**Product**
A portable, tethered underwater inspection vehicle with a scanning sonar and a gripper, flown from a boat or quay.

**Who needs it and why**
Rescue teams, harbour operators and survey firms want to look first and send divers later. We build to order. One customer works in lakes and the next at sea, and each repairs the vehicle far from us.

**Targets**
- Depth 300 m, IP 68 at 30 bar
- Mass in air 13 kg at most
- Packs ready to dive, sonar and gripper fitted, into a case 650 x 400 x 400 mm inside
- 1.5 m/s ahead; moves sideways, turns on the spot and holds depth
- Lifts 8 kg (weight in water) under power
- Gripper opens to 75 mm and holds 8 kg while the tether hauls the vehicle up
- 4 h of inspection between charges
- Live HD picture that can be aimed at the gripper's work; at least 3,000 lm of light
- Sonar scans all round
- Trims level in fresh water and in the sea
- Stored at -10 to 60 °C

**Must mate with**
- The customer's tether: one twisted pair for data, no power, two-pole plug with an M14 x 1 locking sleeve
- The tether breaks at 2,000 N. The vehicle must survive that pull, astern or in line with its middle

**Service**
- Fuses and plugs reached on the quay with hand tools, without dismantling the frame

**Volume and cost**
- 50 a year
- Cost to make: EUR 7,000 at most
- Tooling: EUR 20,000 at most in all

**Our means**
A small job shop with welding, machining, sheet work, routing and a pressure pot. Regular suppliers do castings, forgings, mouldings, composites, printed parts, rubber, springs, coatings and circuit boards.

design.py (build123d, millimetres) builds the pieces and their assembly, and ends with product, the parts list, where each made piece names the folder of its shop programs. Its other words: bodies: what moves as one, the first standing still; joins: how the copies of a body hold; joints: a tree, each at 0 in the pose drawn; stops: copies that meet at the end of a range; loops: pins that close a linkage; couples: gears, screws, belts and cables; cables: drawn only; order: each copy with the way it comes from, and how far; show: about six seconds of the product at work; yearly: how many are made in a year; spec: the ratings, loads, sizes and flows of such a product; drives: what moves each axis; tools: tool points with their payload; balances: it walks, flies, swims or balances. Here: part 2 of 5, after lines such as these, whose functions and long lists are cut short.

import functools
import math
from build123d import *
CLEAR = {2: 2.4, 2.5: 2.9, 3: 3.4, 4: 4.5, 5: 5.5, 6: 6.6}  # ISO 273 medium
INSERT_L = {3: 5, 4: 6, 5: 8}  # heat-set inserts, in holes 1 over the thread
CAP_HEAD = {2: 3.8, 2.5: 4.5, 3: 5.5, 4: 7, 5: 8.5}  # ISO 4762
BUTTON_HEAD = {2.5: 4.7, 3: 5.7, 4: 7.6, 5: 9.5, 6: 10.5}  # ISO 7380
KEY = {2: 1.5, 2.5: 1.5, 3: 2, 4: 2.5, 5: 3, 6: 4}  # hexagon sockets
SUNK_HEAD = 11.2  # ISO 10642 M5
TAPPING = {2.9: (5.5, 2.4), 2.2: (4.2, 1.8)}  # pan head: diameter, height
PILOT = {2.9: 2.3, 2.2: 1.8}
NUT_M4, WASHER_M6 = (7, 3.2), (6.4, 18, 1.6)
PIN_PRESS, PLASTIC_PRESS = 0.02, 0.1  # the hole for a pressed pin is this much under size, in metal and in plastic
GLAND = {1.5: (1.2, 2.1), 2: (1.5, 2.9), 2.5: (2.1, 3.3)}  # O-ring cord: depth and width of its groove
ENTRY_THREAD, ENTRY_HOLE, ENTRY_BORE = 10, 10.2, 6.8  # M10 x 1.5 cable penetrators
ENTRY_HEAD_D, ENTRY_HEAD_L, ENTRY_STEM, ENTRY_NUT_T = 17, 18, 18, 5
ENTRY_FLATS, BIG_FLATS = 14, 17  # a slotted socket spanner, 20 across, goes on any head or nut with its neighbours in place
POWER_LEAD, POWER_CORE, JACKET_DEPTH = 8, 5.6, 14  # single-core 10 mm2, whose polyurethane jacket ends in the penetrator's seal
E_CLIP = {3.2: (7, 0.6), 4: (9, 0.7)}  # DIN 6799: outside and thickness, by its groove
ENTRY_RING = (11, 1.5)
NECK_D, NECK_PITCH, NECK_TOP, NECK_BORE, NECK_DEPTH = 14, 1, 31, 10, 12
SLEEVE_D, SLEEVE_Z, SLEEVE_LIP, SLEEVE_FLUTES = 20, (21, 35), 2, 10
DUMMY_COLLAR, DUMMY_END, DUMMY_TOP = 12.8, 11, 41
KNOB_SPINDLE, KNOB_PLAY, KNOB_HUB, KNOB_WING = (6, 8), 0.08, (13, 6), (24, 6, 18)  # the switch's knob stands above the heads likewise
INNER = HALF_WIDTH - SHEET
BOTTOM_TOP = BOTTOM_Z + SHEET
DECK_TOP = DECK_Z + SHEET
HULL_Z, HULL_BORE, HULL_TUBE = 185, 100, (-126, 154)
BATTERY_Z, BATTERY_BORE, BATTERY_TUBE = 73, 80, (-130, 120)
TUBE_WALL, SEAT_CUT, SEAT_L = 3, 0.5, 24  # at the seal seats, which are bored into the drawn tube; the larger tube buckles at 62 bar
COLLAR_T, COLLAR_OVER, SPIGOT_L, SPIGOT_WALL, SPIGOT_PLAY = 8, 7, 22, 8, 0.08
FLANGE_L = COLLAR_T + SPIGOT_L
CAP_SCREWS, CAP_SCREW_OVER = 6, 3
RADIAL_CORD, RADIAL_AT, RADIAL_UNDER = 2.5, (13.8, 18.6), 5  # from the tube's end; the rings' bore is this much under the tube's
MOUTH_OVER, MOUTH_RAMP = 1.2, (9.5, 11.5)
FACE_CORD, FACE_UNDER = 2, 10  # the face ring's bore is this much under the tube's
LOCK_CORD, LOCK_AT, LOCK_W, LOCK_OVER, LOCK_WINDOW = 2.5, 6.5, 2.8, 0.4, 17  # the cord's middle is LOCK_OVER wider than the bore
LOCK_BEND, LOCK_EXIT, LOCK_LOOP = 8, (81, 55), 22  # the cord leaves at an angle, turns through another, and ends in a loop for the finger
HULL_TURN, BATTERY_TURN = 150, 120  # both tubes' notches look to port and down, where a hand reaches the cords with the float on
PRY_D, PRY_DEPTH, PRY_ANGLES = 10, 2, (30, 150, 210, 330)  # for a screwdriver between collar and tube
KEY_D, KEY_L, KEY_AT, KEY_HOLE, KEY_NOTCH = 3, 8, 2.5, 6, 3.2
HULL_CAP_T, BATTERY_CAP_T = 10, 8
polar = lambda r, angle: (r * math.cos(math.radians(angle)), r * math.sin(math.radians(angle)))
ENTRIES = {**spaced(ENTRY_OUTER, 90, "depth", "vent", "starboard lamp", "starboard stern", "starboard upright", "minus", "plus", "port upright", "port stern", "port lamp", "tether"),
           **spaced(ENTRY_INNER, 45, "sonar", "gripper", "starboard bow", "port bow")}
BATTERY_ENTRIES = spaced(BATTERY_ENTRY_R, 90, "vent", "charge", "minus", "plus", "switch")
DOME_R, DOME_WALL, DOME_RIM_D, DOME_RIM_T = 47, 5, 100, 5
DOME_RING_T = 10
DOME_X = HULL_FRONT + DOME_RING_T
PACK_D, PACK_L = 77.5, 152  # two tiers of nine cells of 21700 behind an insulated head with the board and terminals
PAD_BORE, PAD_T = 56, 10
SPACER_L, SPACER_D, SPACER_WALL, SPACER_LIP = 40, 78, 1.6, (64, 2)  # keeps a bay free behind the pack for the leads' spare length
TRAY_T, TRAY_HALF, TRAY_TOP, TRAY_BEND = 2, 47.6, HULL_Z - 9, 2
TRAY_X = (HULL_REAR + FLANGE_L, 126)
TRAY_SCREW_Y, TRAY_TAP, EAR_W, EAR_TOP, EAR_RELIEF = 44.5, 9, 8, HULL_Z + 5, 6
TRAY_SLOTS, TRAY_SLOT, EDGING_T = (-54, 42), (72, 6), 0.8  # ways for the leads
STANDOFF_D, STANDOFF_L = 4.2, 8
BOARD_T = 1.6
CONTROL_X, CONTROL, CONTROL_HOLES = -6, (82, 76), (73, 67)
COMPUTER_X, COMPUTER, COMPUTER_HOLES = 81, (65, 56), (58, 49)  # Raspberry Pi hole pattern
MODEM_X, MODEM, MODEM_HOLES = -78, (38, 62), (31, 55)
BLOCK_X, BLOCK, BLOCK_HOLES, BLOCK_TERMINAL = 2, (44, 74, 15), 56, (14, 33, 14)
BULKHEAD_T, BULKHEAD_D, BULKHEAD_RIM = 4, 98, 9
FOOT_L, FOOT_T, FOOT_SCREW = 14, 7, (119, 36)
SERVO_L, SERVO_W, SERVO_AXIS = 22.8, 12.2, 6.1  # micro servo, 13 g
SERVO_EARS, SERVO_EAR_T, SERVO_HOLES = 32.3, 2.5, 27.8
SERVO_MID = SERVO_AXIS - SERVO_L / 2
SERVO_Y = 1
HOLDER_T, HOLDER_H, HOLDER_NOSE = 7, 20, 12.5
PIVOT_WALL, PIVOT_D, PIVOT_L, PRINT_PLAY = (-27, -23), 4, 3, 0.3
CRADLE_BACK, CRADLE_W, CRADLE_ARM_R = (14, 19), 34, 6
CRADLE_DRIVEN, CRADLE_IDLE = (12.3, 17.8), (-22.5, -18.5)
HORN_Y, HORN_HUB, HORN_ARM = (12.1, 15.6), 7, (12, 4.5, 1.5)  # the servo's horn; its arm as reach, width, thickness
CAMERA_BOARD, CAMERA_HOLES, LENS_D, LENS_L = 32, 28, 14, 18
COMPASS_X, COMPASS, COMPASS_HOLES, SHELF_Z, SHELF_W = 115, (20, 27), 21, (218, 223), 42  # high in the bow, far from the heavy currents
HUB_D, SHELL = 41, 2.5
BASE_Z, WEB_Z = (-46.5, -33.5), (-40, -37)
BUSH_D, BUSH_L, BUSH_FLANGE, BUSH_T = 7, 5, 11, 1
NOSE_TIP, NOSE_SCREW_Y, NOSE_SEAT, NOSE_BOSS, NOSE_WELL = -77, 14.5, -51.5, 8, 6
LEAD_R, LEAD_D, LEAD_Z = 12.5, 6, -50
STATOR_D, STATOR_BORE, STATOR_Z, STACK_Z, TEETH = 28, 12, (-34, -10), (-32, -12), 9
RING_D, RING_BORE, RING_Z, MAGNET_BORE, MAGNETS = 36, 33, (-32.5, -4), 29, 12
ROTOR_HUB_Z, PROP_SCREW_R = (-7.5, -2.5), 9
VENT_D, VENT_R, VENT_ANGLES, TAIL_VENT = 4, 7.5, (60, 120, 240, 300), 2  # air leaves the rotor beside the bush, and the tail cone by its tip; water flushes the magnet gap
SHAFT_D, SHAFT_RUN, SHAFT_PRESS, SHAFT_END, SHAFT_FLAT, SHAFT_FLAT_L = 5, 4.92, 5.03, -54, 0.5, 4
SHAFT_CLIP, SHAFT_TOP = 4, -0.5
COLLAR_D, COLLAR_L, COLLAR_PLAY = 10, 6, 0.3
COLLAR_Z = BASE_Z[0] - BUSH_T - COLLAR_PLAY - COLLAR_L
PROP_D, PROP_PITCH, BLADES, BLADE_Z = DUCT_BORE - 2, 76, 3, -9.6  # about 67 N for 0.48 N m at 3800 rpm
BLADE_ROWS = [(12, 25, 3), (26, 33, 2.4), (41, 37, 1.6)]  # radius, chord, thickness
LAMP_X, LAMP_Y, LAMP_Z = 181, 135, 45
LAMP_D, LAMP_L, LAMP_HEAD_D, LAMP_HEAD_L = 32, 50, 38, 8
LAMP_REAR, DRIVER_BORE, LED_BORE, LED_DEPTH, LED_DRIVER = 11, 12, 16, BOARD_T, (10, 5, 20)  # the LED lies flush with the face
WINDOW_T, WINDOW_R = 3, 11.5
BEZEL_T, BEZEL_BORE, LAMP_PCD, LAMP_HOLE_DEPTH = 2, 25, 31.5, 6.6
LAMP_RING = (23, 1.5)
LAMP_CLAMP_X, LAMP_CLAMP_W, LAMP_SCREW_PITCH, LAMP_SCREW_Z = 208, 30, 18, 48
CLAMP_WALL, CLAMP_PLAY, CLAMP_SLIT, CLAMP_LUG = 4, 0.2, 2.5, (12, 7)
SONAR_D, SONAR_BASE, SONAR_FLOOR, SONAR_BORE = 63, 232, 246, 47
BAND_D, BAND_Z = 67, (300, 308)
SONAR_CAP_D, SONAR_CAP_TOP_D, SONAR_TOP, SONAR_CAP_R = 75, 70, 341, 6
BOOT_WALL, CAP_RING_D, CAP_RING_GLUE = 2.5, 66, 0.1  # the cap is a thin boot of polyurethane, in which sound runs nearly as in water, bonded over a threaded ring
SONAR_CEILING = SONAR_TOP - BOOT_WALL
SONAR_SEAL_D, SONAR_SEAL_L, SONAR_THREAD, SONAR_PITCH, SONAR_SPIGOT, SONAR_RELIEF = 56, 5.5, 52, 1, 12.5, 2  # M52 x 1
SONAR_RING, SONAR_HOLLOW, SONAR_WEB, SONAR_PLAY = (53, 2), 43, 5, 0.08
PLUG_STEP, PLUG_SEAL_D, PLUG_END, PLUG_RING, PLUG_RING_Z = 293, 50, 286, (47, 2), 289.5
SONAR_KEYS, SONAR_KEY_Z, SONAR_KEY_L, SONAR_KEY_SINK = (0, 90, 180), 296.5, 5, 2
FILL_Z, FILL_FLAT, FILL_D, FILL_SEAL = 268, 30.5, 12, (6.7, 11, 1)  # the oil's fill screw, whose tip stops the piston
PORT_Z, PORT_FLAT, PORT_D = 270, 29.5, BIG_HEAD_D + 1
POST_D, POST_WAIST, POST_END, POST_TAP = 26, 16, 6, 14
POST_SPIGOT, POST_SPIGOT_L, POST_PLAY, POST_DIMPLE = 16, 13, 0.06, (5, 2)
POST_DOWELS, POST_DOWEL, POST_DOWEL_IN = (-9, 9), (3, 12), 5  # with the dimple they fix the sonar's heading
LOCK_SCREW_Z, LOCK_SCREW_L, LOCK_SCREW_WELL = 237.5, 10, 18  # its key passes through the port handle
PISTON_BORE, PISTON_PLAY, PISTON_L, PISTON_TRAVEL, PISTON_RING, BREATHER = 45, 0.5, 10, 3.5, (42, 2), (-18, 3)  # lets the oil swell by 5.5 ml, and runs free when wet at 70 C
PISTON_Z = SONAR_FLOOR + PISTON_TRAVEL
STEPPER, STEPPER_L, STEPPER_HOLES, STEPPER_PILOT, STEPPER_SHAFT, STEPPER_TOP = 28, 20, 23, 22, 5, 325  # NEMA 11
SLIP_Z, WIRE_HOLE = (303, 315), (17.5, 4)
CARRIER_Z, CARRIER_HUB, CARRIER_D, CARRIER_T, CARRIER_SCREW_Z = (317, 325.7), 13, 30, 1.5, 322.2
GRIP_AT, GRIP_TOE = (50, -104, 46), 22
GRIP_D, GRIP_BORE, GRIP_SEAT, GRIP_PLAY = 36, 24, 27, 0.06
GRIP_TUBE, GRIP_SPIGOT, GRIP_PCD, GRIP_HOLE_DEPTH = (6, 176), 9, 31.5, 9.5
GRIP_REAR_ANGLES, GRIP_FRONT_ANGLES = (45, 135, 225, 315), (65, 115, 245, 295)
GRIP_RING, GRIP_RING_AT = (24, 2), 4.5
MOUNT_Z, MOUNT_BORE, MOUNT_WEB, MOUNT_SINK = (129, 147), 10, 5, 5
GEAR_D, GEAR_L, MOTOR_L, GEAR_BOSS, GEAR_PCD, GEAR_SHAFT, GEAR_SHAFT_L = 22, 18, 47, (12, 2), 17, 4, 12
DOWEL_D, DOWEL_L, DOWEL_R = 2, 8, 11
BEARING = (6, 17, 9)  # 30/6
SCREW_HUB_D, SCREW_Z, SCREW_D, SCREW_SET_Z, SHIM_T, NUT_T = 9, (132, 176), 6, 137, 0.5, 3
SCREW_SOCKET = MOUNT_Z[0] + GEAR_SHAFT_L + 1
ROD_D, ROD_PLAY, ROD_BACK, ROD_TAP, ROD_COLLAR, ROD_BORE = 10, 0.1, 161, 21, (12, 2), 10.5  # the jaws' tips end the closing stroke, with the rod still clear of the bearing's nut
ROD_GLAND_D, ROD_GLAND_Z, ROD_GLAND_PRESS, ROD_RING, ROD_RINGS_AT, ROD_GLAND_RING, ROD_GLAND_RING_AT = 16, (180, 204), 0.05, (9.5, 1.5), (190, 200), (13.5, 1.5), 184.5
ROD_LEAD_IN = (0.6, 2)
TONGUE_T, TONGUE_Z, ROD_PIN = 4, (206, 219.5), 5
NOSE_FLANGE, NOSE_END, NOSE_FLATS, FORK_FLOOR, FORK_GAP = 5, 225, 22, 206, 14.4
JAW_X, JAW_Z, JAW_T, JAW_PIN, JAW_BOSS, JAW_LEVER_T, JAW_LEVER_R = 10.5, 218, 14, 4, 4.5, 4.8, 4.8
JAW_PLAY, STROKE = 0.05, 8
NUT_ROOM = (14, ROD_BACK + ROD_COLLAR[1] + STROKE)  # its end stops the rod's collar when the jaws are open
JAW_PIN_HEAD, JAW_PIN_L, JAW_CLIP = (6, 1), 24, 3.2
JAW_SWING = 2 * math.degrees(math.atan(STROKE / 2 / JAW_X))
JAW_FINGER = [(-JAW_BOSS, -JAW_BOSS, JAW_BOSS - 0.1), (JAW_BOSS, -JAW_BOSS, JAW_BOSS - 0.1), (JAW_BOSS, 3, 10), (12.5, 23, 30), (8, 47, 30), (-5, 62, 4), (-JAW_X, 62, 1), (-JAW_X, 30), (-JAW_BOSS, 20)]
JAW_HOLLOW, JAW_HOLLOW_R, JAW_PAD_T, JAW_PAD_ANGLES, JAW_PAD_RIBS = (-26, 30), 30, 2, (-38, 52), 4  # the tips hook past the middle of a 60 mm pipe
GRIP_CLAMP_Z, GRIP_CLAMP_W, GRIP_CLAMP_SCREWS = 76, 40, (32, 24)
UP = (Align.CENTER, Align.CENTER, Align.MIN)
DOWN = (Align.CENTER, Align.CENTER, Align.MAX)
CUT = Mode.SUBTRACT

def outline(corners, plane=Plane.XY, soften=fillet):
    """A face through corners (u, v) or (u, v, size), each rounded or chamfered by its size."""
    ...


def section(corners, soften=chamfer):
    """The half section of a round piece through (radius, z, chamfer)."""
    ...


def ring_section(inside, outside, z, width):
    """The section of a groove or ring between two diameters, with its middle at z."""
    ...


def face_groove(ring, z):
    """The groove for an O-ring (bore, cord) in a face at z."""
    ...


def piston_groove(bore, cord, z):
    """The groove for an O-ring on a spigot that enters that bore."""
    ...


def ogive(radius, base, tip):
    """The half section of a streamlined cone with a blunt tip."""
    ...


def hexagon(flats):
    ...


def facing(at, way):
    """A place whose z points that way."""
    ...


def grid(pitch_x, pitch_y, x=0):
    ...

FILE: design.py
def make_nose_cone():
    hub, face = HUB_D / 2, BASE_Z[0]
    bosses = [(0, side * NOSE_SCREW_Y) for side in (-1, 1)]
    with BuildPart() as nose:
        revolve(ogive(hub, face, NOSE_TIP), Axis.Z)
        with BuildPart(mode=CUT):
            revolve(ogive(hub - SHELL, face, NOSE_TIP + SHELL), Axis.Z)
            with Locations(*[(x, y, face) for x, y in bosses]):
                Cylinder(NOSE_BOSS / 2 + 1, face - NOSE_TIP, align=DOWN, mode=CUT)
        with BuildSketch(Plane.XY.offset(NOSE_SEAT)):  # the screws' wells are open to the side
            for boss in bosses:
                SlotCenterPoint(2 * Vector(boss), boss, NOSE_WELL)
        extrude(amount=NOSE_TIP - NOSE_SEAT, mode=CUT)
        with Locations(*[(x, y, NOSE_SEAT) for x, y in bosses]):
            Cylinder(1.6, face - NOSE_SEAT, align=UP, mode=CUT)
        with BuildSketch(Plane.YZ), Locations((0, face)):  # the cable's way out
            SlotCenterToCenter(2 * (face - LEAD_Z), LEAD_D + 1, rotation=90)
        extrude(amount=hub + 1, mode=CUT)
    return nose.part


def rotor_vents():
    return [polar(VENT_R, angle) for angle in VENT_ANGLES]


def propeller(hand):
    with BuildPart() as blade:
        for radius, chord, thickness in BLADE_ROWS:
            with BuildSketch(Plane.YZ.offset(radius)), Locations((0, BLADE_Z)):
                SlotOverall(chord, thickness, rotation=hand * math.degrees(math.atan2(PROP_PITCH, 2 * math.pi * radius)))
        loft()
        Cylinder(PROP_D / 2, PROP_D, mode=Mode.INTERSECT)
    with BuildPart() as prop:
        Cylinder(HUB_D / 2, -RING_Z[0], align=DOWN)
        with PolarLocations(0, BLADES):
            add(blade.part)
        bore = RING_D / 2 + 0.15
        revolve(section([(0, RING_Z[0]), (bore + 0.5, RING_Z[0]), (bore, RING_Z[0] + 0.5), (bore, ROTOR_HUB_Z[1]), (0, ROTOR_HUB_Z[1])]), Axis.Z, mode=CUT)
        with BuildSketch():  # open round the shaft's clip and over the hub's vents
            Circle(E_CLIP[SHAFT_CLIP][0] / 2 + 0.5)
            for vent in map(Vector, rotor_vents()):
                SlotCenterPoint(vent / 2, vent, VENT_D + 2 * PRINT_PLAY)
        extrude(amount=-SHELL, mode=CUT)
        with PolarLocations(PROP_SCREW_R, 2):
            Cylinder(CLEAR[3] / 2, SHELL, align=DOWN, mode=CUT)
    return prop.part


def make_right_propeller():
    return propeller(1)


def make_left_propeller():
    return propeller(-1)


def rotor_hub_section():
    (front, back), spigot = ROTOR_HUB_Z, RING_BORE / 2 - 0.025
    return section([(SHAFT_D / 2, front), (spigot, front, 0.4), (spigot, RING_Z[1]), (RING_D / 2, RING_Z[1]), (RING_D / 2, back, 0.3), (SHAFT_D / 2, back)])


def make_rotor_hub():
    with BuildPart() as hub:
        revolve(rotor_hub_section(), Axis.Z)
        with PolarLocations(PROP_SCREW_R, 2):
            Cylinder(3 / 2, -ROTOR_HUB_Z[0], align=DOWN, mode=CUT)  # M3
        with Locations(*rotor_vents()):
            Cylinder(VENT_D / 2, -ROTOR_HUB_Z[0], align=DOWN, mode=CUT)
    return hub.part


def rotor_shaft_section():
    front, run, press = ROTOR_HUB_Z[0], SHAFT_RUN / 2, SHAFT_PRESS / 2
    return section([(0, SHAFT_END), (run, SHAFT_END, 0.4), (run, front), (press, front), (press, SHAFT_TOP, 0.3), (0, SHAFT_TOP)])


def clip_groove(clip, z):
    """For an E-clip that lies on the level z."""
    width = E_CLIP[clip][1] + 0.05
    return ring_section(clip, clip + 2, z + width / 2, width)


def make_rotor_shaft():
    with BuildPart() as shaft:
        revolve(rotor_shaft_section(), Axis.Z)
        revolve(clip_groove(SHAFT_CLIP, ROTOR_HUB_Z[1]), Axis.Z, mode=CUT)
        with Locations((-SHAFT_D + SHAFT_FLAT, 0, COLLAR_Z + COLLAR_L / 2)):  # flat for the collar's screw
            Box(SHAFT_D, SHAFT_D, SHAFT_FLAT_L, mode=CUT)
    return shaft.part


# ================================================================ pressure housings: z runs into the tube
def tube_section(bore, length):
    r, raw, mouth, out = bore / 2, bore / 2 - SEAT_CUT, (bore + MOUTH_OVER) / 2, bore / 2 + TUBE_WALL
    end = [(raw, SEAT_L + 1), (r, SEAT_L), (r, MOUTH_RAMP[1]), (mouth, MOUTH_RAMP[0]), (mouth, 0, 0.4), (out, 0, 0.4)]
    return section(end + [(c[0], length - c[1], *c[2:]) for c in end[::-1]])


def tube_groove(bore, z):
    return ring_section(bore - 1, bore + LOCK_OVER + LOCK_W, z, LOCK_W)


def tube_notches(bore, length):
    """A slot for the flange's pin, and a window across it through which the cord runs out of its groove."""
    with BuildSketch(Plane.XZ.offset(-bore / 2 + 2), mode=Mode.PRIVATE) as sketch:
        with Locations((0, 0), (0, length)):
            SlotOverall(2 * LOCK_AT, KEY_NOTCH, rotation=90)
        with Locations((0, LOCK_AT), (0, length - LOCK_AT)):
            SlotOverall(LOCK_WINDOW, KEY_NOTCH)
    return sketch.sketch.faces()


def tube(bore, length):
    with BuildPart() as shell:
        revolve(tube_section(bore, length), Axis.Z)
        for z in (LOCK_AT, length - LOCK_AT):
            revolve(tube_groove(bore, z), Axis.Z, mode=CUT)
        extrude(tube_notches(bore, length), TUBE_WALL + 3, dir=(0, 1, 0), mode=CUT)
    return shell.part


def make_electronics_tube():
    return tube(HULL_BORE, HULL_TUBE[1] - HULL_TUBE[0])


def make_battery_tube():
    return tube(BATTERY_BORE, BATTERY_TUBE[1] - BATTERY_TUBE[0])


def cap_holes(bore):
    return [polar(bore / 2 + CAP_SCREW_OVER, 360 / CAP_SCREWS * k) for k in range(CAP_SCREWS)]


def flange_section(bore):
    spigot, collar, hole = (bore - SPIGOT_PLAY) / 2, bore / 2 + COLLAR_OVER, bore / 2 - SPIGOT_WALL
    neck, step = spigot + MOUTH_OVER / 2, COLLAR_T + MOUTH_RAMP[0] - 0.2
    return section([(hole, 0, 0.4), (collar, 0, 0.5), (collar, COLLAR_T, 0.5), (neck, COLLAR_T), (neck, step), (spigot, step + 1), (spigot, FLANGE_L, 0.7), (hole, FLANGE_L, 0.4)])


def flange_grooves(bore):
    """For the two O-rings and the locking cord."""
    return [piston_groove(bore, RADIAL_CORD, COLLAR_T + z) for z in RADIAL_AT] + [ring_section(bore + LOCK_OVER - LOCK_W, bore + 2, COLLAR_T + LOCK_AT, LOCK_W)]


def key_place(bore, turn=0):
    return Rot(0, 0, -turn) * facing((0, (bore + MOUTH_OVER) / 2, COLLAR_T + KEY_AT), (0, 1, 0))


def pry_slots(bore):
    """The middle of each one's inner end."""
    return [polar((bore + MOUTH_OVER + PRY_D) / 2 + 0.2, angle) for angle in PRY_ANGLES]


def flange(bore, tray=False, key_turn=0):
    with BuildPart() as ring:
        revolve(flange_section(bore), Axis.Z)
        revolve(flange_grooves(bore), Axis.Z, mode=CUT)
        revolve(face_groove((bore - FACE_UNDER, FACE_CORD), 0), Axis.Z, mode=CUT)
        with Locations(*cap_holes(bore)):
            Cylinder(3 / 2, COLLAR_T, align=UP, mode=CUT)  # M3
        with Locations(key_place(bore, key_turn)):
            Cylinder(KEY_D / 2, KEY_HOLE, align=DOWN, mode=CUT)
        with BuildSketch(Plane.XY.offset(COLLAR_T)):
            for slot in pry_slots(bore):
                SlotCenterPoint(Vector(slot) * 1.1, slot, PRY_D)
        extrude(amount=-PRY_DEPTH, mode=CUT)
        if tray:
            with Locations((-TRAY_SCREW_Y, 0, FLANGE_L), (TRAY_SCREW_Y, 0, FLANGE_L)):
                Cylinder(3 / 2, TRAY_TAP, align=DOWN, mode=CUT)  # M3
    return ring.part


def make_electronics_flange():
    return flange(HULL_BORE, tray=True, key_turn=HULL_TURN)


def make_battery_flange():
    return flange(BATTERY_BORE)


def cap_section(bore, thickness):
    r = bore / 2 + COLLAR_OVER
    return section([(0, -thickness), (r, -thickness, 0.6), (r, 0, 0.4), (0, 0)])


def end_cap(bore, thickness, entries=()):
    with BuildPart() as cap:
        revolve(cap_section(bore, thickness), Axis.Z)
        with Locations(*cap_holes(bore)):
            Cylinder(CLEAR[3] / 2, thickness, align=DOWN, mode=CUT)
        for entry in entries:
            with Locations(entry):
                Cylinder(ENTRY_HOLE / 2, thickness, align=DOWN, mode=CUT)
    return cap.part


def make_entry_cap():
    return end_cap(HULL_BORE, HULL_CAP_T, ENTRIES.values())


def make_battery_entry_cap():
    return end_cap(BATTERY_BORE, BATTERY_CAP_T, BATTERY_ENTRIES.values())


def make_battery_blank_cap():
    return end_cap(BATTERY_BORE, BATTERY_CAP_T)


def dome_ring_section():
    r, rim, mouth = HULL_BORE / 2 + COLLAR_OVER, DOME_RIM_D / 2 + 0.2, DOME_R + 0.4
    return section([(mouth, -DOME_RING_T, 0.4), (r, -DOME_RING_T, 0.6), (r, 0, 0.4), (rim, 0, 0.3), (rim, -DOME_RIM_T), (mouth, -DOME_RIM_T)])


def make_dome_ring():
    with BuildPart() as ring:
        revolve(dome_ring_section(), Axis.Z)
        with Locations(*cap_holes(HULL_BORE)):
            Cylinder(CLEAR[3] / 2, DOME_RING_T, align=DOWN, mode=CUT)
    return ring.part


def make_battery_pad():
    with BuildPart() as pad:
        Cylinder(PACK_D / 2, PAD_T, align=UP)
        Cylinder(PAD_BORE / 2, PAD_T, align=UP, mode=CUT)
    return pad.part


def make_battery_spacer():
    """It stands on the flange's spigot, and its lip bears on the pad."""
    r, lip, under = SPACER_D / 2, SPACER_LIP[0] / 2, SPACER_L - SPACER_LIP[1]
    with BuildPart() as spacer:
        revolve(section([(r - SPACER_WALL, 0), (r, 0, 0.3), (r, SPACER_L, 0.8), (lip, SPACER_L, 0.4), (lip, under, 0.4), (r - SPACER_WALL, under, 1.5)]), Axis.Z)
    return spacer.part


# ================================================================ tray and camera, in the vehicle's coordinates
def standoff_places():
    """Thread: places."""
    return {3: grid(*CONTROL_HOLES, CONTROL_X), 2.5: grid(*COMPUTER_HOLES, COMPUTER_X) + grid(*MODEM_HOLES, MODEM_X)}


def tray_holes():
    return {STANDOFF_D: sum(standoff_places().values(), []) + [(BLOCK_X, side * BLOCK_HOLES / 2) for side in (-1, 1)], CLEAR[3]: [(FOOT_SCREW[0], side * FOOT_SCREW[1]) for side in (-1, 1)]}


def make_tray():
    (rear, front), low = TRAY_X, TRAY_TOP - TRAY_T
    ear = [(rear + EAR_RELIEF, low), (rear + EAR_RELIEF, TRAY_TOP), (rear + TRAY_T, TRAY_TOP, TRAY_BEND), (rear + TRAY_T, EAR_TOP), (rear, EAR_TOP), (rear, low, TRAY_BEND + TRAY_T)]
    with BuildPart() as tray:
        extrude(outline([(rear + EAR_RELIEF, -TRAY_HALF), (front, -TRAY_HALF, 2), (front, TRAY_HALF, 2), (rear + EAR_RELIEF, TRAY_HALF)], Plane.XY.offset(low)), TRAY_T)
        for side in (-1, 1):
            extrude(outline(ear, Plane.XZ.offset(side * (TRAY_HALF - EAR_W / 2))), EAR_W / 2, both=True)
        with Locations(*[facing((rear, side * TRAY_SCREW_Y, HULL_Z), (1, 0, 0)) for side in (-1, 1)]):
            Cylinder(CLEAR[3] / 2, TRAY_T, align=UP, mode=CUT)
        with BuildSketch(Plane.XY.offset(low)):
            with Locations(*[(x, 0) for x in TRAY_SLOTS]):
                SlotOverall(*TRAY_SLOT, rotation=90)
            for d, places in tray_holes().items():
                with Locations(*places):
                    Circle(d / 2)
        extrude(amount=TRAY_T, mode=CUT)
    return tray.part


def make_control_board():
    with BuildPart() as board:
        with BuildSketch():
            RectangleRounded(*CONTROL, 2)
            with Locations(*grid(*CONTROL_HOLES)):
                Circle(3.2 / 2, mode=CUT)
        extrude(amount=BOARD_T)
    return board.part


def servo_ears():
    return [SERVO_MID + side * SERVO_HOLES / 2 for side in (-1, 1)]


def compass_holes(x=0):
    return [(x, side * COMPASS_HOLES / 2) for side in (-1, 1)]


def make_camera_bracket():
    """A bulkhead that centres the tray in the tube, the compass's shelf, and the arm that holds the servo at the dome's centre."""
    face, under = TRAY_X[1], TRAY_TOP - TRAY_T
    root = DOME_X + servo_ears()[0] - 5
    with BuildPart() as bracket:
        with BuildSketch(Plane.YZ.offset(face)), Locations((0, HULL_Z)):
            Circle(BULKHEAD_D / 2)
            Circle(BULKHEAD_D / 2 - BULKHEAD_RIM, mode=CUT)
            with Locations((0, (HOLDER_H / 2 + under - FOOT_T - HULL_Z) / 2)):
                Rectangle(BULKHEAD_D - 2 * BULKHEAD_RIM + 2, HOLDER_H / 2 + HULL_Z - under + FOOT_T)
        extrude(amount=BULKHEAD_T)
        with Locations((face - FOOT_L / 2, 0, under)):
            Box(FOOT_L, 2 * FOOT_SCREW[1] + 10, FOOT_T, align=DOWN)
        with Locations(*[(FOOT_SCREW[0], side * FOOT_SCREW[1], under) for side in (-1, 1)]):
            Cylinder(2, FOOT_T, align=DOWN, mode=CUT)  # for M3 inserts
        with BuildSketch(Plane.XY.offset(SHELF_Z[0])):
            with Locations((face + BULKHEAD_T, 0)):
                Rectangle(face + BULKHEAD_T - COMPASS_X + COMPASS[0] / 2, SHELF_W, align=(Align.MAX, Align.CENTER))
            with Locations(*compass_holes(COMPASS_X)):
                Circle(PILOT[2.2] / 2, mode=CUT)
        extrude(amount=SHELF_Z[1] - SHELF_Z[0])
        low, high = HULL_Z - HOLDER_H / 2, HULL_Z + HOLDER_H / 2
        extrude(outline([(face + BULKHEAD_T, low), (root, low), (root, high), (face + BULKHEAD_T, high)], Plane.XZ.offset(-SERVO_Y)), SERVO_Y - PIVOT_WALL[0])
        with BuildSketch(Plane.XZ.offset(-SERVO_Y)), Locations((DOME_X, HULL_Z)):
            Circle(HOLDER_NOSE)
            Rectangle(DOME_X - root, HOLDER_H, align=(Align.MAX, Align.CENTER))
            with Locations((SERVO_MID, 0)):
                Rectangle(SERVO_L + 0.5, SERVO_W + 0.5, mode=CUT)
            with Locations(*[(x, 0) for x in servo_ears()]):
                Circle(PILOT[2.2] / 2, mode=CUT)
        extrude(amount=HOLDER_T)
        with BuildSketch(Plane.XZ.offset(-PIVOT_WALL[1])), Locations((DOME_X, HULL_Z)):
            Circle(CRADLE_ARM_R)
            Rectangle(DOME_X - root, 2 * CRADLE_ARM_R, align=(Align.MAX, Align.CENTER))
            Circle((PIVOT_D + PRINT_PLAY) / 2, mode=CUT)
        extrude(amount=PIVOT_WALL[1] - PIVOT_WALL[0])
    return bracket.part


def horn_sketch(play=0):
    """The servo horn's hub and arm, on its outer face."""
    reach, width, _ = HORN_ARM
    with BuildSketch(Plane.XZ.offset(-HORN_Y[1]), mode=Mode.PRIVATE) as sketch:
        Circle((HORN_HUB + play) / 2)
        with Locations(((reach - width / 2) / 2, 0)):
            SlotCenterToCenter(reach - width / 2, width + play)
    return sketch.sketch.face()


def make_camera_cradle():
    """About the tilt axis, y; the camera looks along +x."""
    inner, outer = CRADLE_BACK
    with BuildPart() as cradle:
        with BuildSketch(Plane.YZ.offset(inner)):
            RectangleRounded(CRADLE_W, CRADLE_W, 2)
            RectangleRounded(20, 20, 3, mode=CUT)
            with Locations(*grid(CAMERA_HOLES, CAMERA_HOLES)):
                Circle(PILOT[2.2] / 2, mode=CUT)
        extrude(amount=outer - inner)
        with Locations(((inner + outer) / 2, (CRADLE_IDLE[0] - CRADLE_W / 2) / 2, 0)):
            Box(outer - inner, -CRADLE_IDLE[0] - CRADLE_W / 2, 2 * CRADLE_ARM_R)
        for low, high in (CRADLE_DRIVEN, CRADLE_IDLE):
            with BuildSketch(Plane.XZ.offset(-high)):
                Circle(CRADLE_ARM_R)
                Rectangle(outer, 2 * CRADLE_ARM_R, align=(Align.MIN, Align.CENTER))
            extrude(amount=high - low)
        extrude(horn_sketch(PRINT_PLAY), HORN_Y[1] - CRADLE_DRIVEN[0], dir=(0, -1, 0), mode=CUT)
        with Locations(facing((0, HORN_Y[1], 0), (0, 1, 0))):
            Cylinder(CLEAR[2] / 2, 5, align=UP, mode=CUT)
        with Locations(facing((0, CRADLE_IDLE[0], 0), (0, 1, 0))):
            Cylinder(PIVOT_D / 2, PIVOT_L, align=DOWN)  # the idle pivot
        chamfer(cradle.edges().sort_by(Axis.Y)[0], 0.4)
    return cradle.part


# ================================================================ lamps and clamps
def lamp_holes():
    return [polar(LAMP_PCD / 2, 45 + 90 * k) for k in range(4)]


def lamp_body_section():
    neck, seat = LAMP_L - LAMP_HEAD_L, LAMP_L - LED_DEPTH
    return section([(ENTRY_THREAD / 2, 0), (LAMP_D / 2, 0, 1.5), (LAMP_D / 2, neck), (LAMP_HEAD_D / 2, neck, 0.5), (LAMP_HEAD_D / 2, LAMP_L, 0.4), (LED_BORE / 2, LAMP_L),
                    (LED_BORE / 2, seat), (DRIVER_BORE / 2, seat), (DRIVER_BORE / 2, LAMP_REAR), (ENTRY_THREAD / 2, LAMP_REAR)])


def make_lamp_body():
    with BuildPart() as body:
        revolve(lamp_body_section(), Axis.Z)
        revolve(face_groove(LAMP_RING, LAMP_L), Axis.Z, mode=CUT)
        with Locations(*[(x, y, LAMP_L) for x, y in lamp_holes()]):
            Cylinder(2.5 / 2, LAMP_HOLE_DEPTH, align=DOWN, mode=CUT)  # M2.5
    return body.part


def lamp_window_section():
    with BuildSketch(mode=Mode.PRIVATE) as sketch:
        Circle(WINDOW_R)
        Rectangle(LAMP_HEAD_D, 2 * WINDOW_T)
        Circle(LED_BORE / 2, mode=CUT)
        Rectangle(LAMP_HEAD_D, LAMP_HEAD_D, align=(Align.MIN, Align.MIN), mode=Mode.INTERSECT)
    return Plane.XZ * sketch.face()


def make_lamp_window():
    with BuildPart() as window:
        revolve(lamp_window_section(), Axis.Z)
        with Locations(*lamp_holes()):
            Cylinder(CLEAR[2.5] / 2, WINDOW_T, align=UP, mode=CUT)
    return window.part


def make_lamp_bezel():
    with BuildPart() as bezel:
        with BuildSketch():
            Circle(LAMP_HEAD_D / 2)
            Circle(BEZEL_BORE / 2, mode=CUT)
            with Locations(*lamp_holes()):
                Circle(CLEAR[2.5] / 2, mode=CUT)
        extrude(amount=BEZEL_T)
    return bezel.part


def pinch_place(d, side):
    """The seat of the screw's head (side 1) or of its nut (-1)."""
    return Location(Plane((-d / 2 - CLAMP_LUG[0] / 2 - 1, side * CLAMP_LUG[1], 0), (0, 0, 1), (0, side, 0)))


def clamp(d, width, foot, half_foot, feet):
    """A slit block round a tube along z; its foot faces -y, and the screw across the slit comes from +y."""
    lug, top = -d / 2 - CLAMP_LUG[0] - 1, CLAMP_LUG[1]
    with BuildPart() as block:
        with BuildSketch():
            Circle(d / 2 + CLAMP_WALL)
            add(outline([(lug, top, 2), (lug, -12, 4), (-half_foot, -foot, 2), (half_foot, -foot, 2), (d / 2 + CLAMP_WALL - 1, -3), (0, top)]))
            Circle((d + CLAMP_PLAY) / 2, mode=CUT)
            Rectangle(d, CLAMP_SLIT, align=(Align.MAX, Align.CENTER), mode=CUT)
        extrude(amount=width / 2, both=True)
        with Locations(*[facing((x, -foot, z), (0, -1, 0)) for x, z in feet]):
            Cylinder(5 / 2, INSERT_L[4] + 1.5, align=DOWN, mode=CUT)
        with Locations(pinch_place(d, 1)):
            Cylinder(CAP_HEAD[4] / 2 + 0.4, d, align=UP, mode=CUT)
            Cylinder(CLEAR[4] / 2, d, align=DOWN, mode=CUT)
        extrude(pinch_place(d, -1) * hexagon(NUT_M4[0] + 0.3), foot, mode=CUT)
    return block.part


LAMP_FEET = [(LAMP_Z - LAMP_SCREW_Z, side * LAMP_SCREW_PITCH / 2) for side in (-1, 1)]


def make_lamp_clamp():
    return clamp(LAMP_D, LAMP_CLAMP_W, INNER - LAMP_Y, 12, LAMP_FEET)


def make_gripper_clamp():
    return clamp(GRIP_D, GRIP_CLAMP_W, GRIP_AT[2] - BOTTOM_TOP, 22, grid(*GRIP_CLAMP_SCREWS))


# ================================================================ sonar
def sonar_body_section():
    mouth, seal = SONAR_SEAL_D / 2, PLUG_SEAL_D / 2
    lead_in = PORT_Z - ENTRY_THREAD / 2 - 0.5  # below the port, whose edge the piston's ring must clear
    return section([(POST_SPIGOT / 2, SONAR_BASE), (SONAR_D / 2, SONAR_BASE, 1), (SONAR_D / 2, BAND_Z[0], 0.3), (mouth, BAND_Z[0], 0.4), (mouth, PLUG_STEP), (seal + 0.6, PLUG_STEP), (seal, PLUG_STEP - 1.5),
                    (seal, PLUG_END), (SONAR_BORE / 2, PLUG_END), (SONAR_BORE / 2, lead_in), (PISTON_BORE / 2, lead_in - 2.5), (PISTON_BORE / 2, SONAR_FLOOR), (POST_SPIGOT / 2, SONAR_FLOOR)])


def sonar_keys(radius):
    return [facing((*polar(radius, angle), SONAR_KEY_Z), (*polar(1, angle), 0)) for angle in SONAR_KEYS]


def make_sonar_body():
    with BuildPart() as body:
        revolve(sonar_body_section(), Axis.Z)
        with Locations(*sonar_keys(SONAR_D / 2)):
            Cylinder(3 / 2, SONAR_KEY_L, align=DOWN, mode=CUT)  # M3
        with Locations(facing((0, FILL_FLAT, FILL_Z), (0, 1, 0))):
            Cylinder(FILL_D / 2, 5, align=UP, mode=CUT)
            Cylinder(6 / 2, 10, align=DOWN, mode=CUT)  # M6
        with Locations((BREATHER[0], 0, SONAR_BASE)):  # lets the sea under the piston
            Cylinder(BREATHER[1] / 2, SONAR_FLOOR - SONAR_BASE, align=UP, mode=CUT)
        with Locations(facing((0, LOCK_SCREW_WELL, LOCK_SCREW_Z), (0, 1, 0))):
            Cylinder(CLEAR[5] / 2, SONAR_D / 2, align=UP, mode=CUT)
            Cylinder(5 / 2, LOCK_SCREW_WELL, align=DOWN, mode=CUT)  # M5
        with Locations(facing((-PORT_FLAT, 0, PORT_Z), (-1, 0, 0))):
            Cylinder(PORT_D / 2, 5, align=UP, mode=CUT)
            Cylinder(ENTRY_THREAD / 2, 10, align=DOWN, mode=CUT)  # M10 x 1.5
    return body.part

def piston_section():
    r, top = (PISTON_BORE - PISTON_PLAY) / 2, PISTON_Z + PISTON_L
    return section([(0, PISTON_Z), (r, PISTON_Z, 0.6), (r, top, 0.6), (0, top)])


def sonar_piston_groove():
    return piston_groove(PISTON_BORE, PISTON_RING[1], PISTON_Z + PISTON_L / 2)


def make_sonar_piston():  # keeps the oil above it at the sea's pressure, so that the thin cap bears none
    with BuildPart() as piston:
        revolve(piston_section(), Axis.Z)
        revolve(sonar_piston_groove(), Axis.Z, mode=CUT)
    return piston.part


def sonar_bulkhead_section():
    (low, high), band, hollow, pilot = BAND_Z, BAND_D / 2, SONAR_HOLLOW / 2, STEPPER_PILOT / 2 + 0.05
    wide, narrow, thread = (SONAR_SEAL_D - SONAR_PLAY) / 2, (PLUG_SEAL_D - SONAR_PLAY) / 2, SONAR_THREAD / 2
    plug = [(hollow, PLUG_END + 0.3, 0.3), (narrow, PLUG_END + 0.3, 0.5), (narrow, PLUG_STEP + 0.3), (wide, PLUG_STEP + 0.3, 0.4), (wide, low), (band, low, 0.4)]
    spigot = [(band, high, 0.4), (wide, high), (wide, high + SONAR_SEAL_L, 0.3), (thread, high + SONAR_SEAL_L), (thread, high + SONAR_SPIGOT, 0.7), (hollow, high + SONAR_SPIGOT, 0.3)]
    return section([(pilot, low), (hollow, low), *plug, *spigot, (hollow, low + SONAR_WEB), (pilot, low + SONAR_WEB)])


def sonar_bulkhead_grooves():
    """For the body's O-ring and the cap's, and the thread's relief."""
    return [piston_groove(PLUG_SEAL_D, PLUG_RING[1], PLUG_RING_Z), piston_groove(SONAR_SEAL_D, SONAR_RING[1], BAND_Z[1] + SONAR_SEAL_L / 2),
            ring_section(SONAR_THREAD - 1.6, SONAR_THREAD + 1, BAND_Z[1] + SONAR_SEAL_L + SONAR_RELIEF / 2, SONAR_RELIEF)]


def make_sonar_bulkhead():
    with BuildPart() as bulkhead:
        revolve(sonar_bulkhead_section(), Axis.Z)
        revolve(sonar_bulkhead_grooves(), Axis.Z, mode=CUT)
        with Locations(*sonar_keys(SONAR_SEAL_D / 2)):
            Cylinder(3 / 2, SONAR_KEY_SINK, align=DOWN, mode=CUT)
        with BuildSketch(Plane.XY.offset(BAND_Z[0])):
            with Locations(*grid(STEPPER_HOLES, STEPPER_HOLES)):
                Circle(CLEAR[2.5] / 2)
            with Locations((WIRE_HOLE[0], 0)):
                Circle(WIRE_HOLE[1] / 2)
        extrude(amount=SONAR_WEB, mode=CUT)
    return bulkhead.part


def cap_ring_section():
    mouth, r, seal, thread = BAND_Z[1], (CAP_RING_D - CAP_RING_GLUE) / 2, SONAR_SEAL_D / 2, SONAR_THREAD / 2
    step, top = mouth + SONAR_SEAL_L + 0.3, mouth + SONAR_SPIGOT
    return section([(seal, mouth + 1.2), (seal + 0.6, mouth), (r, mouth, 0.3), (r, top, 0.6), (thread, top), (thread, step), (seal, step)])


def make_sonar_cap_ring():
    with BuildPart() as ring:
        revolve(cap_ring_section(), Axis.Z)
    return ring.part


def sonar_cap_section():
    mouth, bore = BAND_Z[1], CAP_RING_D / 2
    return section([(bore, mouth), (SONAR_CAP_D / 2, mouth, 3.5), (SONAR_CAP_D / 2, mouth + 10, 30), (SONAR_CAP_TOP_D / 2, SONAR_TOP, SONAR_CAP_R), (0, SONAR_TOP), (0, SONAR_CEILING),
                    (bore, SONAR_CEILING, SONAR_CAP_R - 1)], fillet)


def make_sonar_cap():
    with BuildPart() as cap:
        revolve(sonar_cap_section(), Axis.Z)
    return cap.part


def carrier_section():
    (low, top), bore = CARRIER_Z, STEPPER_SHAFT / 2
    return section([(bore, low), (CARRIER_HUB / 2, low, 0.4), (CARRIER_HUB / 2, top - CARRIER_T), (CARRIER_D / 2, top - CARRIER_T), (CARRIER_D / 2, top), (bore, top)])


def make_transducer_carrier():
    with BuildPart() as carrier:
        revolve(carrier_section(), Axis.Z)
        with Locations(facing((0, 0, CARRIER_SCREW_Z), (1, 0, 0))):
            Cylinder(3 / 2, CARRIER_HUB, align=UP, mode=CUT)  # M3
    return carrier.part


def post_section():
    end, waist, spigot, tip = POST_D / 2, POST_WAIST / 2, (POST_SPIGOT - POST_PLAY) / 2, SONAR_BASE + POST_SPIGOT_L
    return section([(0, DECK_TOP), (end, DECK_TOP, 0.5), (end, DECK_TOP + POST_END), (waist, DECK_TOP + POST_END + 10), (waist, SONAR_BASE - POST_END - 10), (end, SONAR_BASE - POST_END),
                    (end, SONAR_BASE, 0.5), (spigot, SONAR_BASE), (spigot, tip, 0.8), (0, tip)])


def post_dimple():
    """For the tip of the sonar's set screw."""
    return facing((0, POST_SPIGOT / 2, LOCK_SCREW_Z), (0, 1, 0))


def make_sonar_post():
    with BuildPart() as post:
        revolve(post_section(), Axis.Z)
        with Locations(post_dimple()):
            Cylinder(POST_DIMPLE[0] / 2, POST_DIMPLE[1], align=DOWN, mode=CUT)
        with Locations(*[(x, 0, DECK_TOP) for x in POST_DOWELS]):
            Cylinder((POST_DOWEL[0] - PIN_PRESS) / 2, POST_DOWEL_IN + 0.5, align=UP, mode=CUT)
        with Locations((0, 0, DECK_TOP)):
            Cylinder(6 / 2, POST_TAP, align=UP, mode=CUT)  # M6
    return post.part


# ================================================================ gripper
def grip_holes(angles):
    return [polar(GRIP_PCD / 2, angle) for angle in angles]


def gripper_tube_section():
    (rear, front), seat, bore = GRIP_TUBE, GRIP_SEAT / 2, GRIP_BORE / 2
    step = rear + GRIP_SPIGOT + 1
    return section([(seat, rear, 0.5), (GRIP_D / 2, rear, 0.3), (GRIP_D / 2, front, 0.3), (seat, front, 0.5), (seat, MOUNT_Z[0]), (bore, MOUNT_Z[0]), (bore, step), (seat, step)])


def make_gripper_tube():
    with BuildPart() as shell:
        revolve(gripper_tube_section(), Axis.Z)
        for z, angles in zip(GRIP_TUBE, (GRIP_REAR_ANGLES, GRIP_FRONT_ANGLES)):
            with Locations(*[(x, y, z) for x, y in grip_holes(angles)]):
                Cylinder(2.5 / 2, 2 * GRIP_HOLE_DEPTH, mode=CUT)  # M2.5
    return shell.part


def gripper_cap_section():
    face, spigot, hole = GRIP_TUBE[0], (GRIP_SEAT - GRIP_PLAY) / 2, ENTRY_THREAD / 2
    return section([(hole, 0), (GRIP_D / 2, 0, 0.4), (GRIP_D / 2, face, 0.3), (spigot, face), (spigot, face + GRIP_SPIGOT, 0.8), (hole, face + GRIP_SPIGOT)])


def make_gripper_cap():
    with BuildPart() as cap:
        revolve(gripper_cap_section(), Axis.Z)
        revolve(piston_groove(GRIP_SEAT, GRIP_RING[1], GRIP_TUBE[0] + GRIP_RING_AT), Axis.Z, mode=CUT)
        with Locations(*grip_holes(GRIP_REAR_ANGLES)):
            Cylinder(CLEAR[2.5] / 2, GRIP_TUBE[0], align=UP, mode=CUT)
    return cap.part


def gear_holes():
    return [polar(GEAR_PCD / 2, 45 + 90 * k) for k in range(4)]


def mount_section():
    (rear, front), r, bore, pilot = MOUNT_Z, (GRIP_SEAT - GRIP_PLAY) / 2, MOUNT_BORE / 2, GEAR_BOSS[0] / 2 + 0.05
    return section([(pilot, rear, 0.3), (r, rear, 0.5), (r, front, 0.5), (bore, front), (bore, rear + GEAR_BOSS[1] + 0.3), (pilot, rear + GEAR_BOSS[1] + 0.3)])


def make_motor_mount():
    with BuildPart() as mount:
        revolve(mount_section(), Axis.Z)
        with Locations(*[(x, y, MOUNT_Z[1]) for x, y in gear_holes()]):
            CounterBoreHole(CLEAR[2.5] / 2, MOUNT_SINK / 2, MOUNT_Z[1] - MOUNT_Z[0] - MOUNT_WEB)
        with Locations((0, DOWEL_R, MOUNT_Z[1])):
            Cylinder(DOWEL_D / 2, DOWEL_L / 2 + 1, align=DOWN, mode=CUT)
        with Locations(facing((0, 0, SCREW_SET_Z), (1, 0, 0))):  # way for the set screw and its key
            Cylinder(CLEAR[3] / 2, GRIP_SEAT, align=UP, mode=CUT)
    return mount.part


def gripper_nose_section():
    rear, face, spigot, seat = MOUNT_Z[1], GRIP_TUBE[1], (GRIP_SEAT - GRIP_PLAY) / 2, BEARING[1] / 2
    gland, mouth, bore, room = ROD_GLAND_D / 2, ROD_GLAND_D / 2 + ROD_LEAD_IN[0], ROD_BORE / 2, NUT_ROOM[0] / 2
    return section([(seat, rear, 0.3), (spigot, rear, 0.8), (spigot, face), (GRIP_D / 2, face, 0.3), (GRIP_D / 2, NOSE_END, 2.5), (mouth, NOSE_END), (mouth, FORK_FLOOR), (gland, FORK_FLOOR - ROD_LEAD_IN[1]),
                    (gland, ROD_GLAND_Z[0]), (bore, ROD_GLAND_Z[0]), (bore, NUT_ROOM[1]), (room, NUT_ROOM[1]), (room, rear + BEARING[2]), (seat, rear + BEARING[2])])


def rod_pin_place(y=0):
    return facing((0, y, JAW_Z - STROKE / 2), (0, 1, 0))


def make_gripper_nose():
    with BuildPart() as nose:
        revolve(gripper_nose_section(), Axis.Z)
        revolve(piston_groove(GRIP_SEAT, GRIP_RING[1], GRIP_TUBE[1] - GRIP_RING_AT), Axis.Z, mode=CUT)
        with Locations(*[(0, side * (NOSE_FLATS + GRIP_D) / 2, GRIP_TUBE[1] + NOSE_FLANGE) for side in (-1, 1)]):
            Box(GRIP_D, GRIP_D, NOSE_END, align=UP, mode=CUT)
        with Locations((0, 0, FORK_FLOOR)):
            Box(GRIP_D, FORK_GAP, NOSE_END, align=UP, mode=CUT)
        with Locations(*[facing((side * JAW_X, 0, JAW_Z), (0, 1, 0)) for side in (-1, 1)]):
            Cylinder((JAW_PIN + JAW_PLAY) / 2, GRIP_D, mode=CUT)
        with Locations(rod_pin_place()):  # way for the rod's pin and its anvil
            Cylinder(CLEAR[ROD_PIN] / 2, GRIP_D, mode=CUT)
        with Locations(*[(x, y, GRIP_TUBE[1]) for x, y in grip_holes(GRIP_FRONT_ANGLES)]):
            Cylinder(CLEAR[2.5] / 2, NOSE_FLANGE, align=UP, mode=CUT)
        with Locations((0, DOWEL_R, MOUNT_Z[1])):
            Cylinder(DOWEL_D / 2 + 0.05, DOWEL_L / 2 + 1, align=UP, mode=CUT)
    return nose.part


def rod_gland_section():
    (rear, front), r = ROD_GLAND_Z, (ROD_GLAND_D + ROD_GLAND_PRESS) / 2
    return section([(ROD_D / 2, rear, 0.4), (r, rear, 0.6), (r, front, 0.3), (ROD_D / 2, front)])


def rod_gland_grooves():
    """For the ring that seals it in the nose, and for the rod's two."""
    depth, width = GLAND[ROD_RING[1]]
    return [piston_groove(ROD_GLAND_D, ROD_GLAND_RING[1], ROD_GLAND_RING_AT), *[ring_section(ROD_D - 1, ROD_D - ROD_PLAY + 2 * depth, z, width) for z in ROD_RINGS_AT]]


def make_rod_gland():
    with BuildPart() as gland:
        revolve(rod_gland_section(), Axis.Z)
        revolve(rod_gland_grooves(), Axis.Z, mode=CUT)
    return gland.part


def lead_screw_section():
    (rear, tip), hub, socket = SCREW_Z, SCREW_HUB_D / 2, SCREW_SOCKET
    return section([(GEAR_SHAFT / 2, rear), (hub, rear, 0.4), (hub, MOUNT_Z[1]), (SCREW_D / 2, MOUNT_Z[1]), (SCREW_D / 2, tip, 0.6), (0, tip), (0, socket), (GEAR_SHAFT / 2, socket)])


def make_lead_screw():
    with BuildPart() as screw:
        revolve(lead_screw_section(), Axis.Z)
        with Locations(facing((0, 0, SCREW_SET_Z), (1, 0, 0))):
            Cylinder(3 / 2, SCREW_HUB_D, align=UP, mode=CUT)  # M3
    return screw.part


def push_rod_section():
    (root, end), r, collar, shoulder = TONGUE_Z, (ROD_D - ROD_PLAY) / 2, ROD_COLLAR[0] / 2, ROD_BACK + ROD_COLLAR[1]
    return section([(SCREW_D / 2, ROD_BACK), (collar, ROD_BACK, 0.4), (collar, shoulder), (r, shoulder), (r, root - ROD_LEAD_IN[1]), (r - ROD_LEAD_IN[0], root), (r - ROD_LEAD_IN[0], end, 0.8), (0, end),
                    (0, ROD_BACK + ROD_TAP), (SCREW_D / 2, ROD_BACK + ROD_TAP)])


def make_push_rod():
    with BuildPart() as rod:
        revolve(push_rod_section(), Axis.Z)
        with Locations(*[(0, side * (TONGUE_T + ROD_D) / 2, TONGUE_Z[0]) for side in (-1, 1)]):
            Box(ROD_D, ROD_D, TONGUE_Z[1], align=UP, mode=CUT)
        with Locations(rod_pin_place()):
            Cylinder((ROD_PIN - PIN_PRESS) / 2, ROD_D, mode=CUT)
    return rod.part


def jaw_slot():
    """The two ends of the rod pin's travel in the lever, from the pivot."""
    angle = 180 + JAW_SWING / 2
    return polar(JAW_X - 0.5, angle), polar(math.hypot(JAW_X, STROKE / 2) + 0.3, angle)


def finger_sketch():
    with BuildSketch(mode=Mode.PRIVATE) as sketch:
        add(outline(JAW_FINGER))
        with Locations(JAW_HOLLOW):
            Circle(JAW_HOLLOW_R, mode=CUT)
    return sketch.face()


def jaw_sketch():
    """Finger and lever, as one outline."""
    with BuildSketch(mode=Mode.PRIVATE) as sketch:
        add(finger_sketch())
        end = Vector(jaw_slot()[1])
        SlotCenterPoint(end / 2, end, 2 * JAW_LEVER_R)
        fillet(sketch.vertices().sort_by_distance((-JAW_BOSS, JAW_BOSS / 2, 0))[0], 2.5)
    return sketch.face()


def make_jaw():
    """Lying flat about its pivot; the two levers pass each other, one over and one under the rod's tongue."""
    near, far = map(Vector, jaw_slot())
    with BuildPart() as jaw:
        extrude(finger_sketch(), JAW_T)
        extrude(jaw_sketch(), JAW_LEVER_T)
        with BuildSketch():
            Circle((JAW_PIN + JAW_PLAY) / 2)
            SlotCenterPoint((near + far) / 2, far, ROD_PIN + 2 * JAW_PLAY)
        extrude(amount=JAW_T, mode=CUT)
    return jaw.part


# ================================================================ standard parts
def screw(d, length, head, top, soften=chamfer):
    """A shank down from z = 0, a head through its corners, and a hexagon socket under its top."""
    with BuildPart() as part:
        revolve(section([(0, -length), (0.38 * d, -length), (d / 2, 0.12 * d - length), *head, (0, top)], soften), Axis.Z)
        extrude(Pos(0, 0, top) * hexagon(KEY[math.ceil(2 * d) / 2]), -0.42 * d, mode=CUT)
    return part.part


def make_cap_screw(d, length):
    return screw(d, length, [(d / 2, 0), (CAP_HEAD[d] / 2, 0), (CAP_HEAD[d] / 2, d, 0.1 * d)], d)


def make_button_screw(d, length):
    r, high = BUTTON_HEAD[d] / 2, 0.55 * d
    return screw(d, length, [(d / 2, 0), (r, 0), (r, 0.15 * high), (0.72 * r, 0.75 * high, 0.6 * r), (0.42 * r, high)], high, fillet)


def make_countersunk_screw(length):
    return screw(5, length, [(2.5, 2.5 - SUNK_HEAD / 2), (SUNK_HEAD / 2, 0)], 0)


def make_set_screw(d, length):
    return screw(d, length, [(d / 2, 0)], 0)


def make_tapping_screw(d, length):
    head, high = TAPPING[d]
    with BuildPart() as part:
        revolve(section([(0, -length), (0.1 * d, -length), (d / 2, 0.8 * d - length), (d / 2, 0), (head / 2, 0), (head / 2, high, 0.4 * high), (0, high)]), Axis.Z)
        with Locations((0, 0, high)), PolarLocations(0, 2, angular_range=180):
            Box(d, 0.2 * d, high, mode=CUT)
    return part.part


def sleeve(bore, outside, low, high):
    with BuildPart() as part, Locations((0, 0, low)):
        Cylinder(outside / 2, high - low, align=UP)
        Cylinder(bore / 2, high - low, align=UP, mode=CUT)
    return part.part


def make_insert(d):
    return sleeve(d, d + 1, -INSERT_L[d], 0)


def make_nut(d, flats, high):
    with BuildPart() as nut:
        revolve(section([(d / 2, 0), (flats / 2, 0), (0.6 * flats, 0.06 * flats), (0.6 * flats, high - 0.06 * flats), (flats / 2, high), (d / 2, high)]), Axis.Z)
        extrude(hexagon(flats), high, mode=Mode.INTERSECT)
    return nut.part


def make_clinch_nut():
    with BuildPart() as nut:
        revolve(section([(1.5, -0.9), (STANDOFF_D / 2, -0.9), (STANDOFF_D / 2, 0), (3.15, 0), (3.15, 1.5), (1.5, 1.5)]), Axis.Z)
    return nut.part


def make_pin(d, length):
    with BuildPart() as pin:
        Cylinder(d / 2, length, align=UP)
        chamfer(pin.edges().filter_by(GeomType.CIRCLE), d / 10)
    return pin.part


def make_spring_pin():
    with BuildPart() as pin:
        Cylinder(KEY_D / 2, KEY_L, align=DOWN)
        chamfer(pin.edges().filter_by(GeomType.CIRCLE), 0.3)
        Cylinder(0.3 * KEY_D, KEY_L, align=DOWN, mode=CUT)
        with Locations((0, -KEY_D / 2)):
            Box(0.36, KEY_D, KEY_L, align=DOWN, mode=CUT)
    return pin.part


def make_e_clip(groove):
    """It opens toward +x."""
    outside, thickness = E_CLIP[groove]
    with BuildPart() as clip:
        with BuildSketch():
            Circle(outside / 2)
            Circle(groove / 2, mode=CUT)
            Rectangle(outside, 0.84 * groove, align=(Align.MIN, Align.CENTER), mode=CUT)
        extrude(amount=thickness)
    return clip.part


def make_jaw_pin():
    head, high = JAW_PIN_HEAD
    with BuildPart() as pin:
        revolve(section([(0, -high), (head / 2, -high, 0.3), (head / 2, 0), (JAW_PIN / 2, 0), (JAW_PIN / 2, JAW_PIN_L, 0.3), (0, JAW_PIN_L)]), Axis.Z)
        revolve(clip_groove(JAW_CLIP, NOSE_FLATS + 0.1), Axis.Z, mode=CUT)
    return pin.part


def make_o_ring(bore, cord):
    with BuildPart() as ring:
        Torus((bore + cord) / 2, cord / 2)
    return ring.part


# ================================================================ bought units
def make_bush():
    with BuildPart() as bush:
        revolve(section([(SHAFT_D / 2, BUSH_T - BUSH_L), (BUSH_D / 2, BUSH_T - BUSH_L, 0.4), (BUSH_D / 2, 0), (BUSH_FLANGE / 2, 0), (BUSH_FLANGE / 2, BUSH_T), (SHAFT_D / 2, BUSH_T, 0.3)]), Axis.Z)
    return bush.part


def make_stator():
    with BuildPart() as stator:
        with Locations((0, 0, STATOR_Z[0])):
            Cylinder(STATOR_D / 2 - 1.5, STATOR_Z[1] - STATOR_Z[0], align=UP)  # coils
        fillet(stator.edges().filter_by(GeomType.CIRCLE), 1.5)
        with Locations((0, 0, STACK_Z[0])):
            Cylinder(STATOR_D / 2, STACK_Z[1] - STACK_Z[0], align=UP)
        with Locations((0, 0, STATOR_Z[0])):
            with PolarLocations(STATOR_D / 2, TEETH, 180 / TEETH):
                Box(10, 1.4, STATOR_Z[1] - STATOR_Z[0], align=UP, mode=CUT)
            Cylinder(STATOR_BORE / 2, STATOR_Z[1] - STATOR_Z[0], align=UP, mode=CUT)
        with Locations((LEAD_R, 0, STATOR_Z[0] + 1)):  # the three leads, potted into the cable's end
            Cylinder(LEAD_D / 2, STATOR_Z[0] + 1 - LEAD_Z + LEAD_D / 2, align=DOWN)
    return stator.part


def make_magnet_ring():
    with BuildPart() as ring:
        revolve(ring_section(RING_BORE, RING_D, sum(RING_Z) / 2, RING_Z[1] - RING_Z[0]), Axis.Z)
        with Locations((0, 0, STACK_Z[0])), PolarLocations((MAGNET_BORE + RING_BORE) / 4, MAGNETS):
            Box((RING_BORE - MAGNET_BORE) / 2, 6, STACK_Z[1] - STACK_Z[0], align=UP)
    return ring.part


def make_collar():
    with BuildPart() as collar:
        revolve(section([(SHAFT_D / 2, 0), (COLLAR_D / 2, 0, 0.3), (COLLAR_D / 2, COLLAR_L, 0.3), (SHAFT_D / 2, COLLAR_L)]), Axis.Z)
        with Locations(facing((0, 0, COLLAR_L / 2), (-1, 0, 0))):
            Cylinder(3 / 2, COLLAR_D, align=UP, mode=CUT)
    return collar.part


def make_entry(head_d=ENTRY_HEAD_D, head_l=ENTRY_HEAD_L, stem=ENTRY_STEM, bore=ENTRY_BORE, blind=0, flats=ENTRY_FLATS):
    """A penetrator, plug, sensor or socket on an M10 stem: the head stands on z = 0, with its O-ring's groove."""
    with BuildPart() as entry:
        revolve(section([(0, -stem), (ENTRY_THREAD / 2, -stem, 0.8), (ENTRY_THREAD / 2, 0), (head_d / 2, 0, 0.3), (head_d / 2, head_l, 1.8), (0, head_l)]), Axis.Z)
        revolve(face_groove(ENTRY_RING, 0), Axis.Z, mode=CUT)
        with BuildSketch(Plane.XY.offset(ENTRY_HEAD_L / 2)):  # the hexagon
            Circle(head_d)
            add(hexagon(flats), mode=CUT)
        extrude(amount=head_l, mode=CUT)
        with Locations((0, 0, head_l)):
            Cylinder(bore / 2, blind or head_l + stem, align=DOWN, mode=CUT)
    return entry.part


def make_power_penetrator():
    with BuildPart() as entry:
        add(make_entry())
        with Locations((0, 0, ENTRY_HEAD_L)):
            Cylinder(POWER_LEAD / 2, JACKET_DEPTH, align=DOWN, mode=CUT)  # the seal, as its nut squeezes it onto the jacket
    return entry.part


def make_bulkhead_socket():
    with BuildPart() as body:
        add(make_entry(blind=1))
        revolve(section([(0, ENTRY_HEAD_L - 1), (NECK_D / 2 - 1, ENTRY_HEAD_L - 1), (NECK_D / 2 - 1, ENTRY_HEAD_L + 2), (NECK_D / 2, ENTRY_HEAD_L + 2), (NECK_D / 2, NECK_TOP, 0.6), (0, NECK_TOP)]), Axis.Z)
        with Locations((0, 0, NECK_TOP)):
            Cylinder(NECK_BORE / 2, NECK_DEPTH, align=DOWN, mode=CUT)
    return body.part


def make_dummy_plug():
    spigot, tip, back = NECK_BORE / 2 - 0.05, NECK_TOP - NECK_DEPTH + 2, SLEEVE_Z[1] - SLEEVE_LIP
    with BuildPart() as plug:
        revolve(section([(0, tip), (spigot, tip, 0.6), (spigot, NECK_TOP), (DUMMY_COLLAR / 2, NECK_TOP), (DUMMY_COLLAR / 2, back), (DUMMY_END / 2, back), (DUMMY_END / 2, DUMMY_TOP, 0.8), (0, DUMMY_TOP)]), Axis.Z)
    return plug.part


def make_locking_sleeve():
    (low, top), lip = SLEEVE_Z, DUMMY_END / 2 + 0.1
    with BuildPart() as ring:
        revolve(section([(NECK_D / 2, low, 0.5), (SLEEVE_D / 2, low, 0.5), (SLEEVE_D / 2, top, 1.5), (lip, top), (lip, top - SLEEVE_LIP), (NECK_D / 2, top - SLEEVE_LIP)]), Axis.Z)
        with PolarLocations(SLEEVE_D / 2 + 1, SLEEVE_FLUTES):
            Cylinder(1.8, top, align=UP, mode=CUT)
    return ring.part


def make_switch_knob():
    (spindle, depth), (hub, high) = KNOB_SPINDLE, KNOB_HUB
    with BuildPart() as knob:
        with Locations((0, 0, ENTRY_HEAD_L + high)):
            Box(*KNOB_WING, align=UP)
        fillet(knob.edges(), 2)
        with Locations((0, 0, ENTRY_HEAD_L)):
            Cylinder(hub / 2, high + 3, align=UP)
            Cylinder((spindle - KNOB_PLAY) / 2, depth, align=DOWN)
    return knob.part


def make_locking_cord(bore):
    """In its groove; its end curves out through the tube's window at +y, to the loop."""
    r, (leaves, turns) = (bore + LOCK_OVER) / 2, LOCK_EXIT
    with BuildPart() as cord:
        with BuildLine() as path:
            laid = CenterArc((0, 0), r, 110, 250 + leaves)
            out = JernArc(laid @ 1, laid % 1, LOCK_BEND, -turns)
        with BuildSketch(Plane(laid @ 0, z_dir=laid % 0)):
            Circle(LOCK_CORD / 2)
        sweep(path=path.line)
        with Locations(out @ 1 + (out % 1) * (LOCK_LOOP / 2)):
            Torus(LOCK_LOOP / 2, LOCK_CORD / 2 + 0.2)
    return cord.part
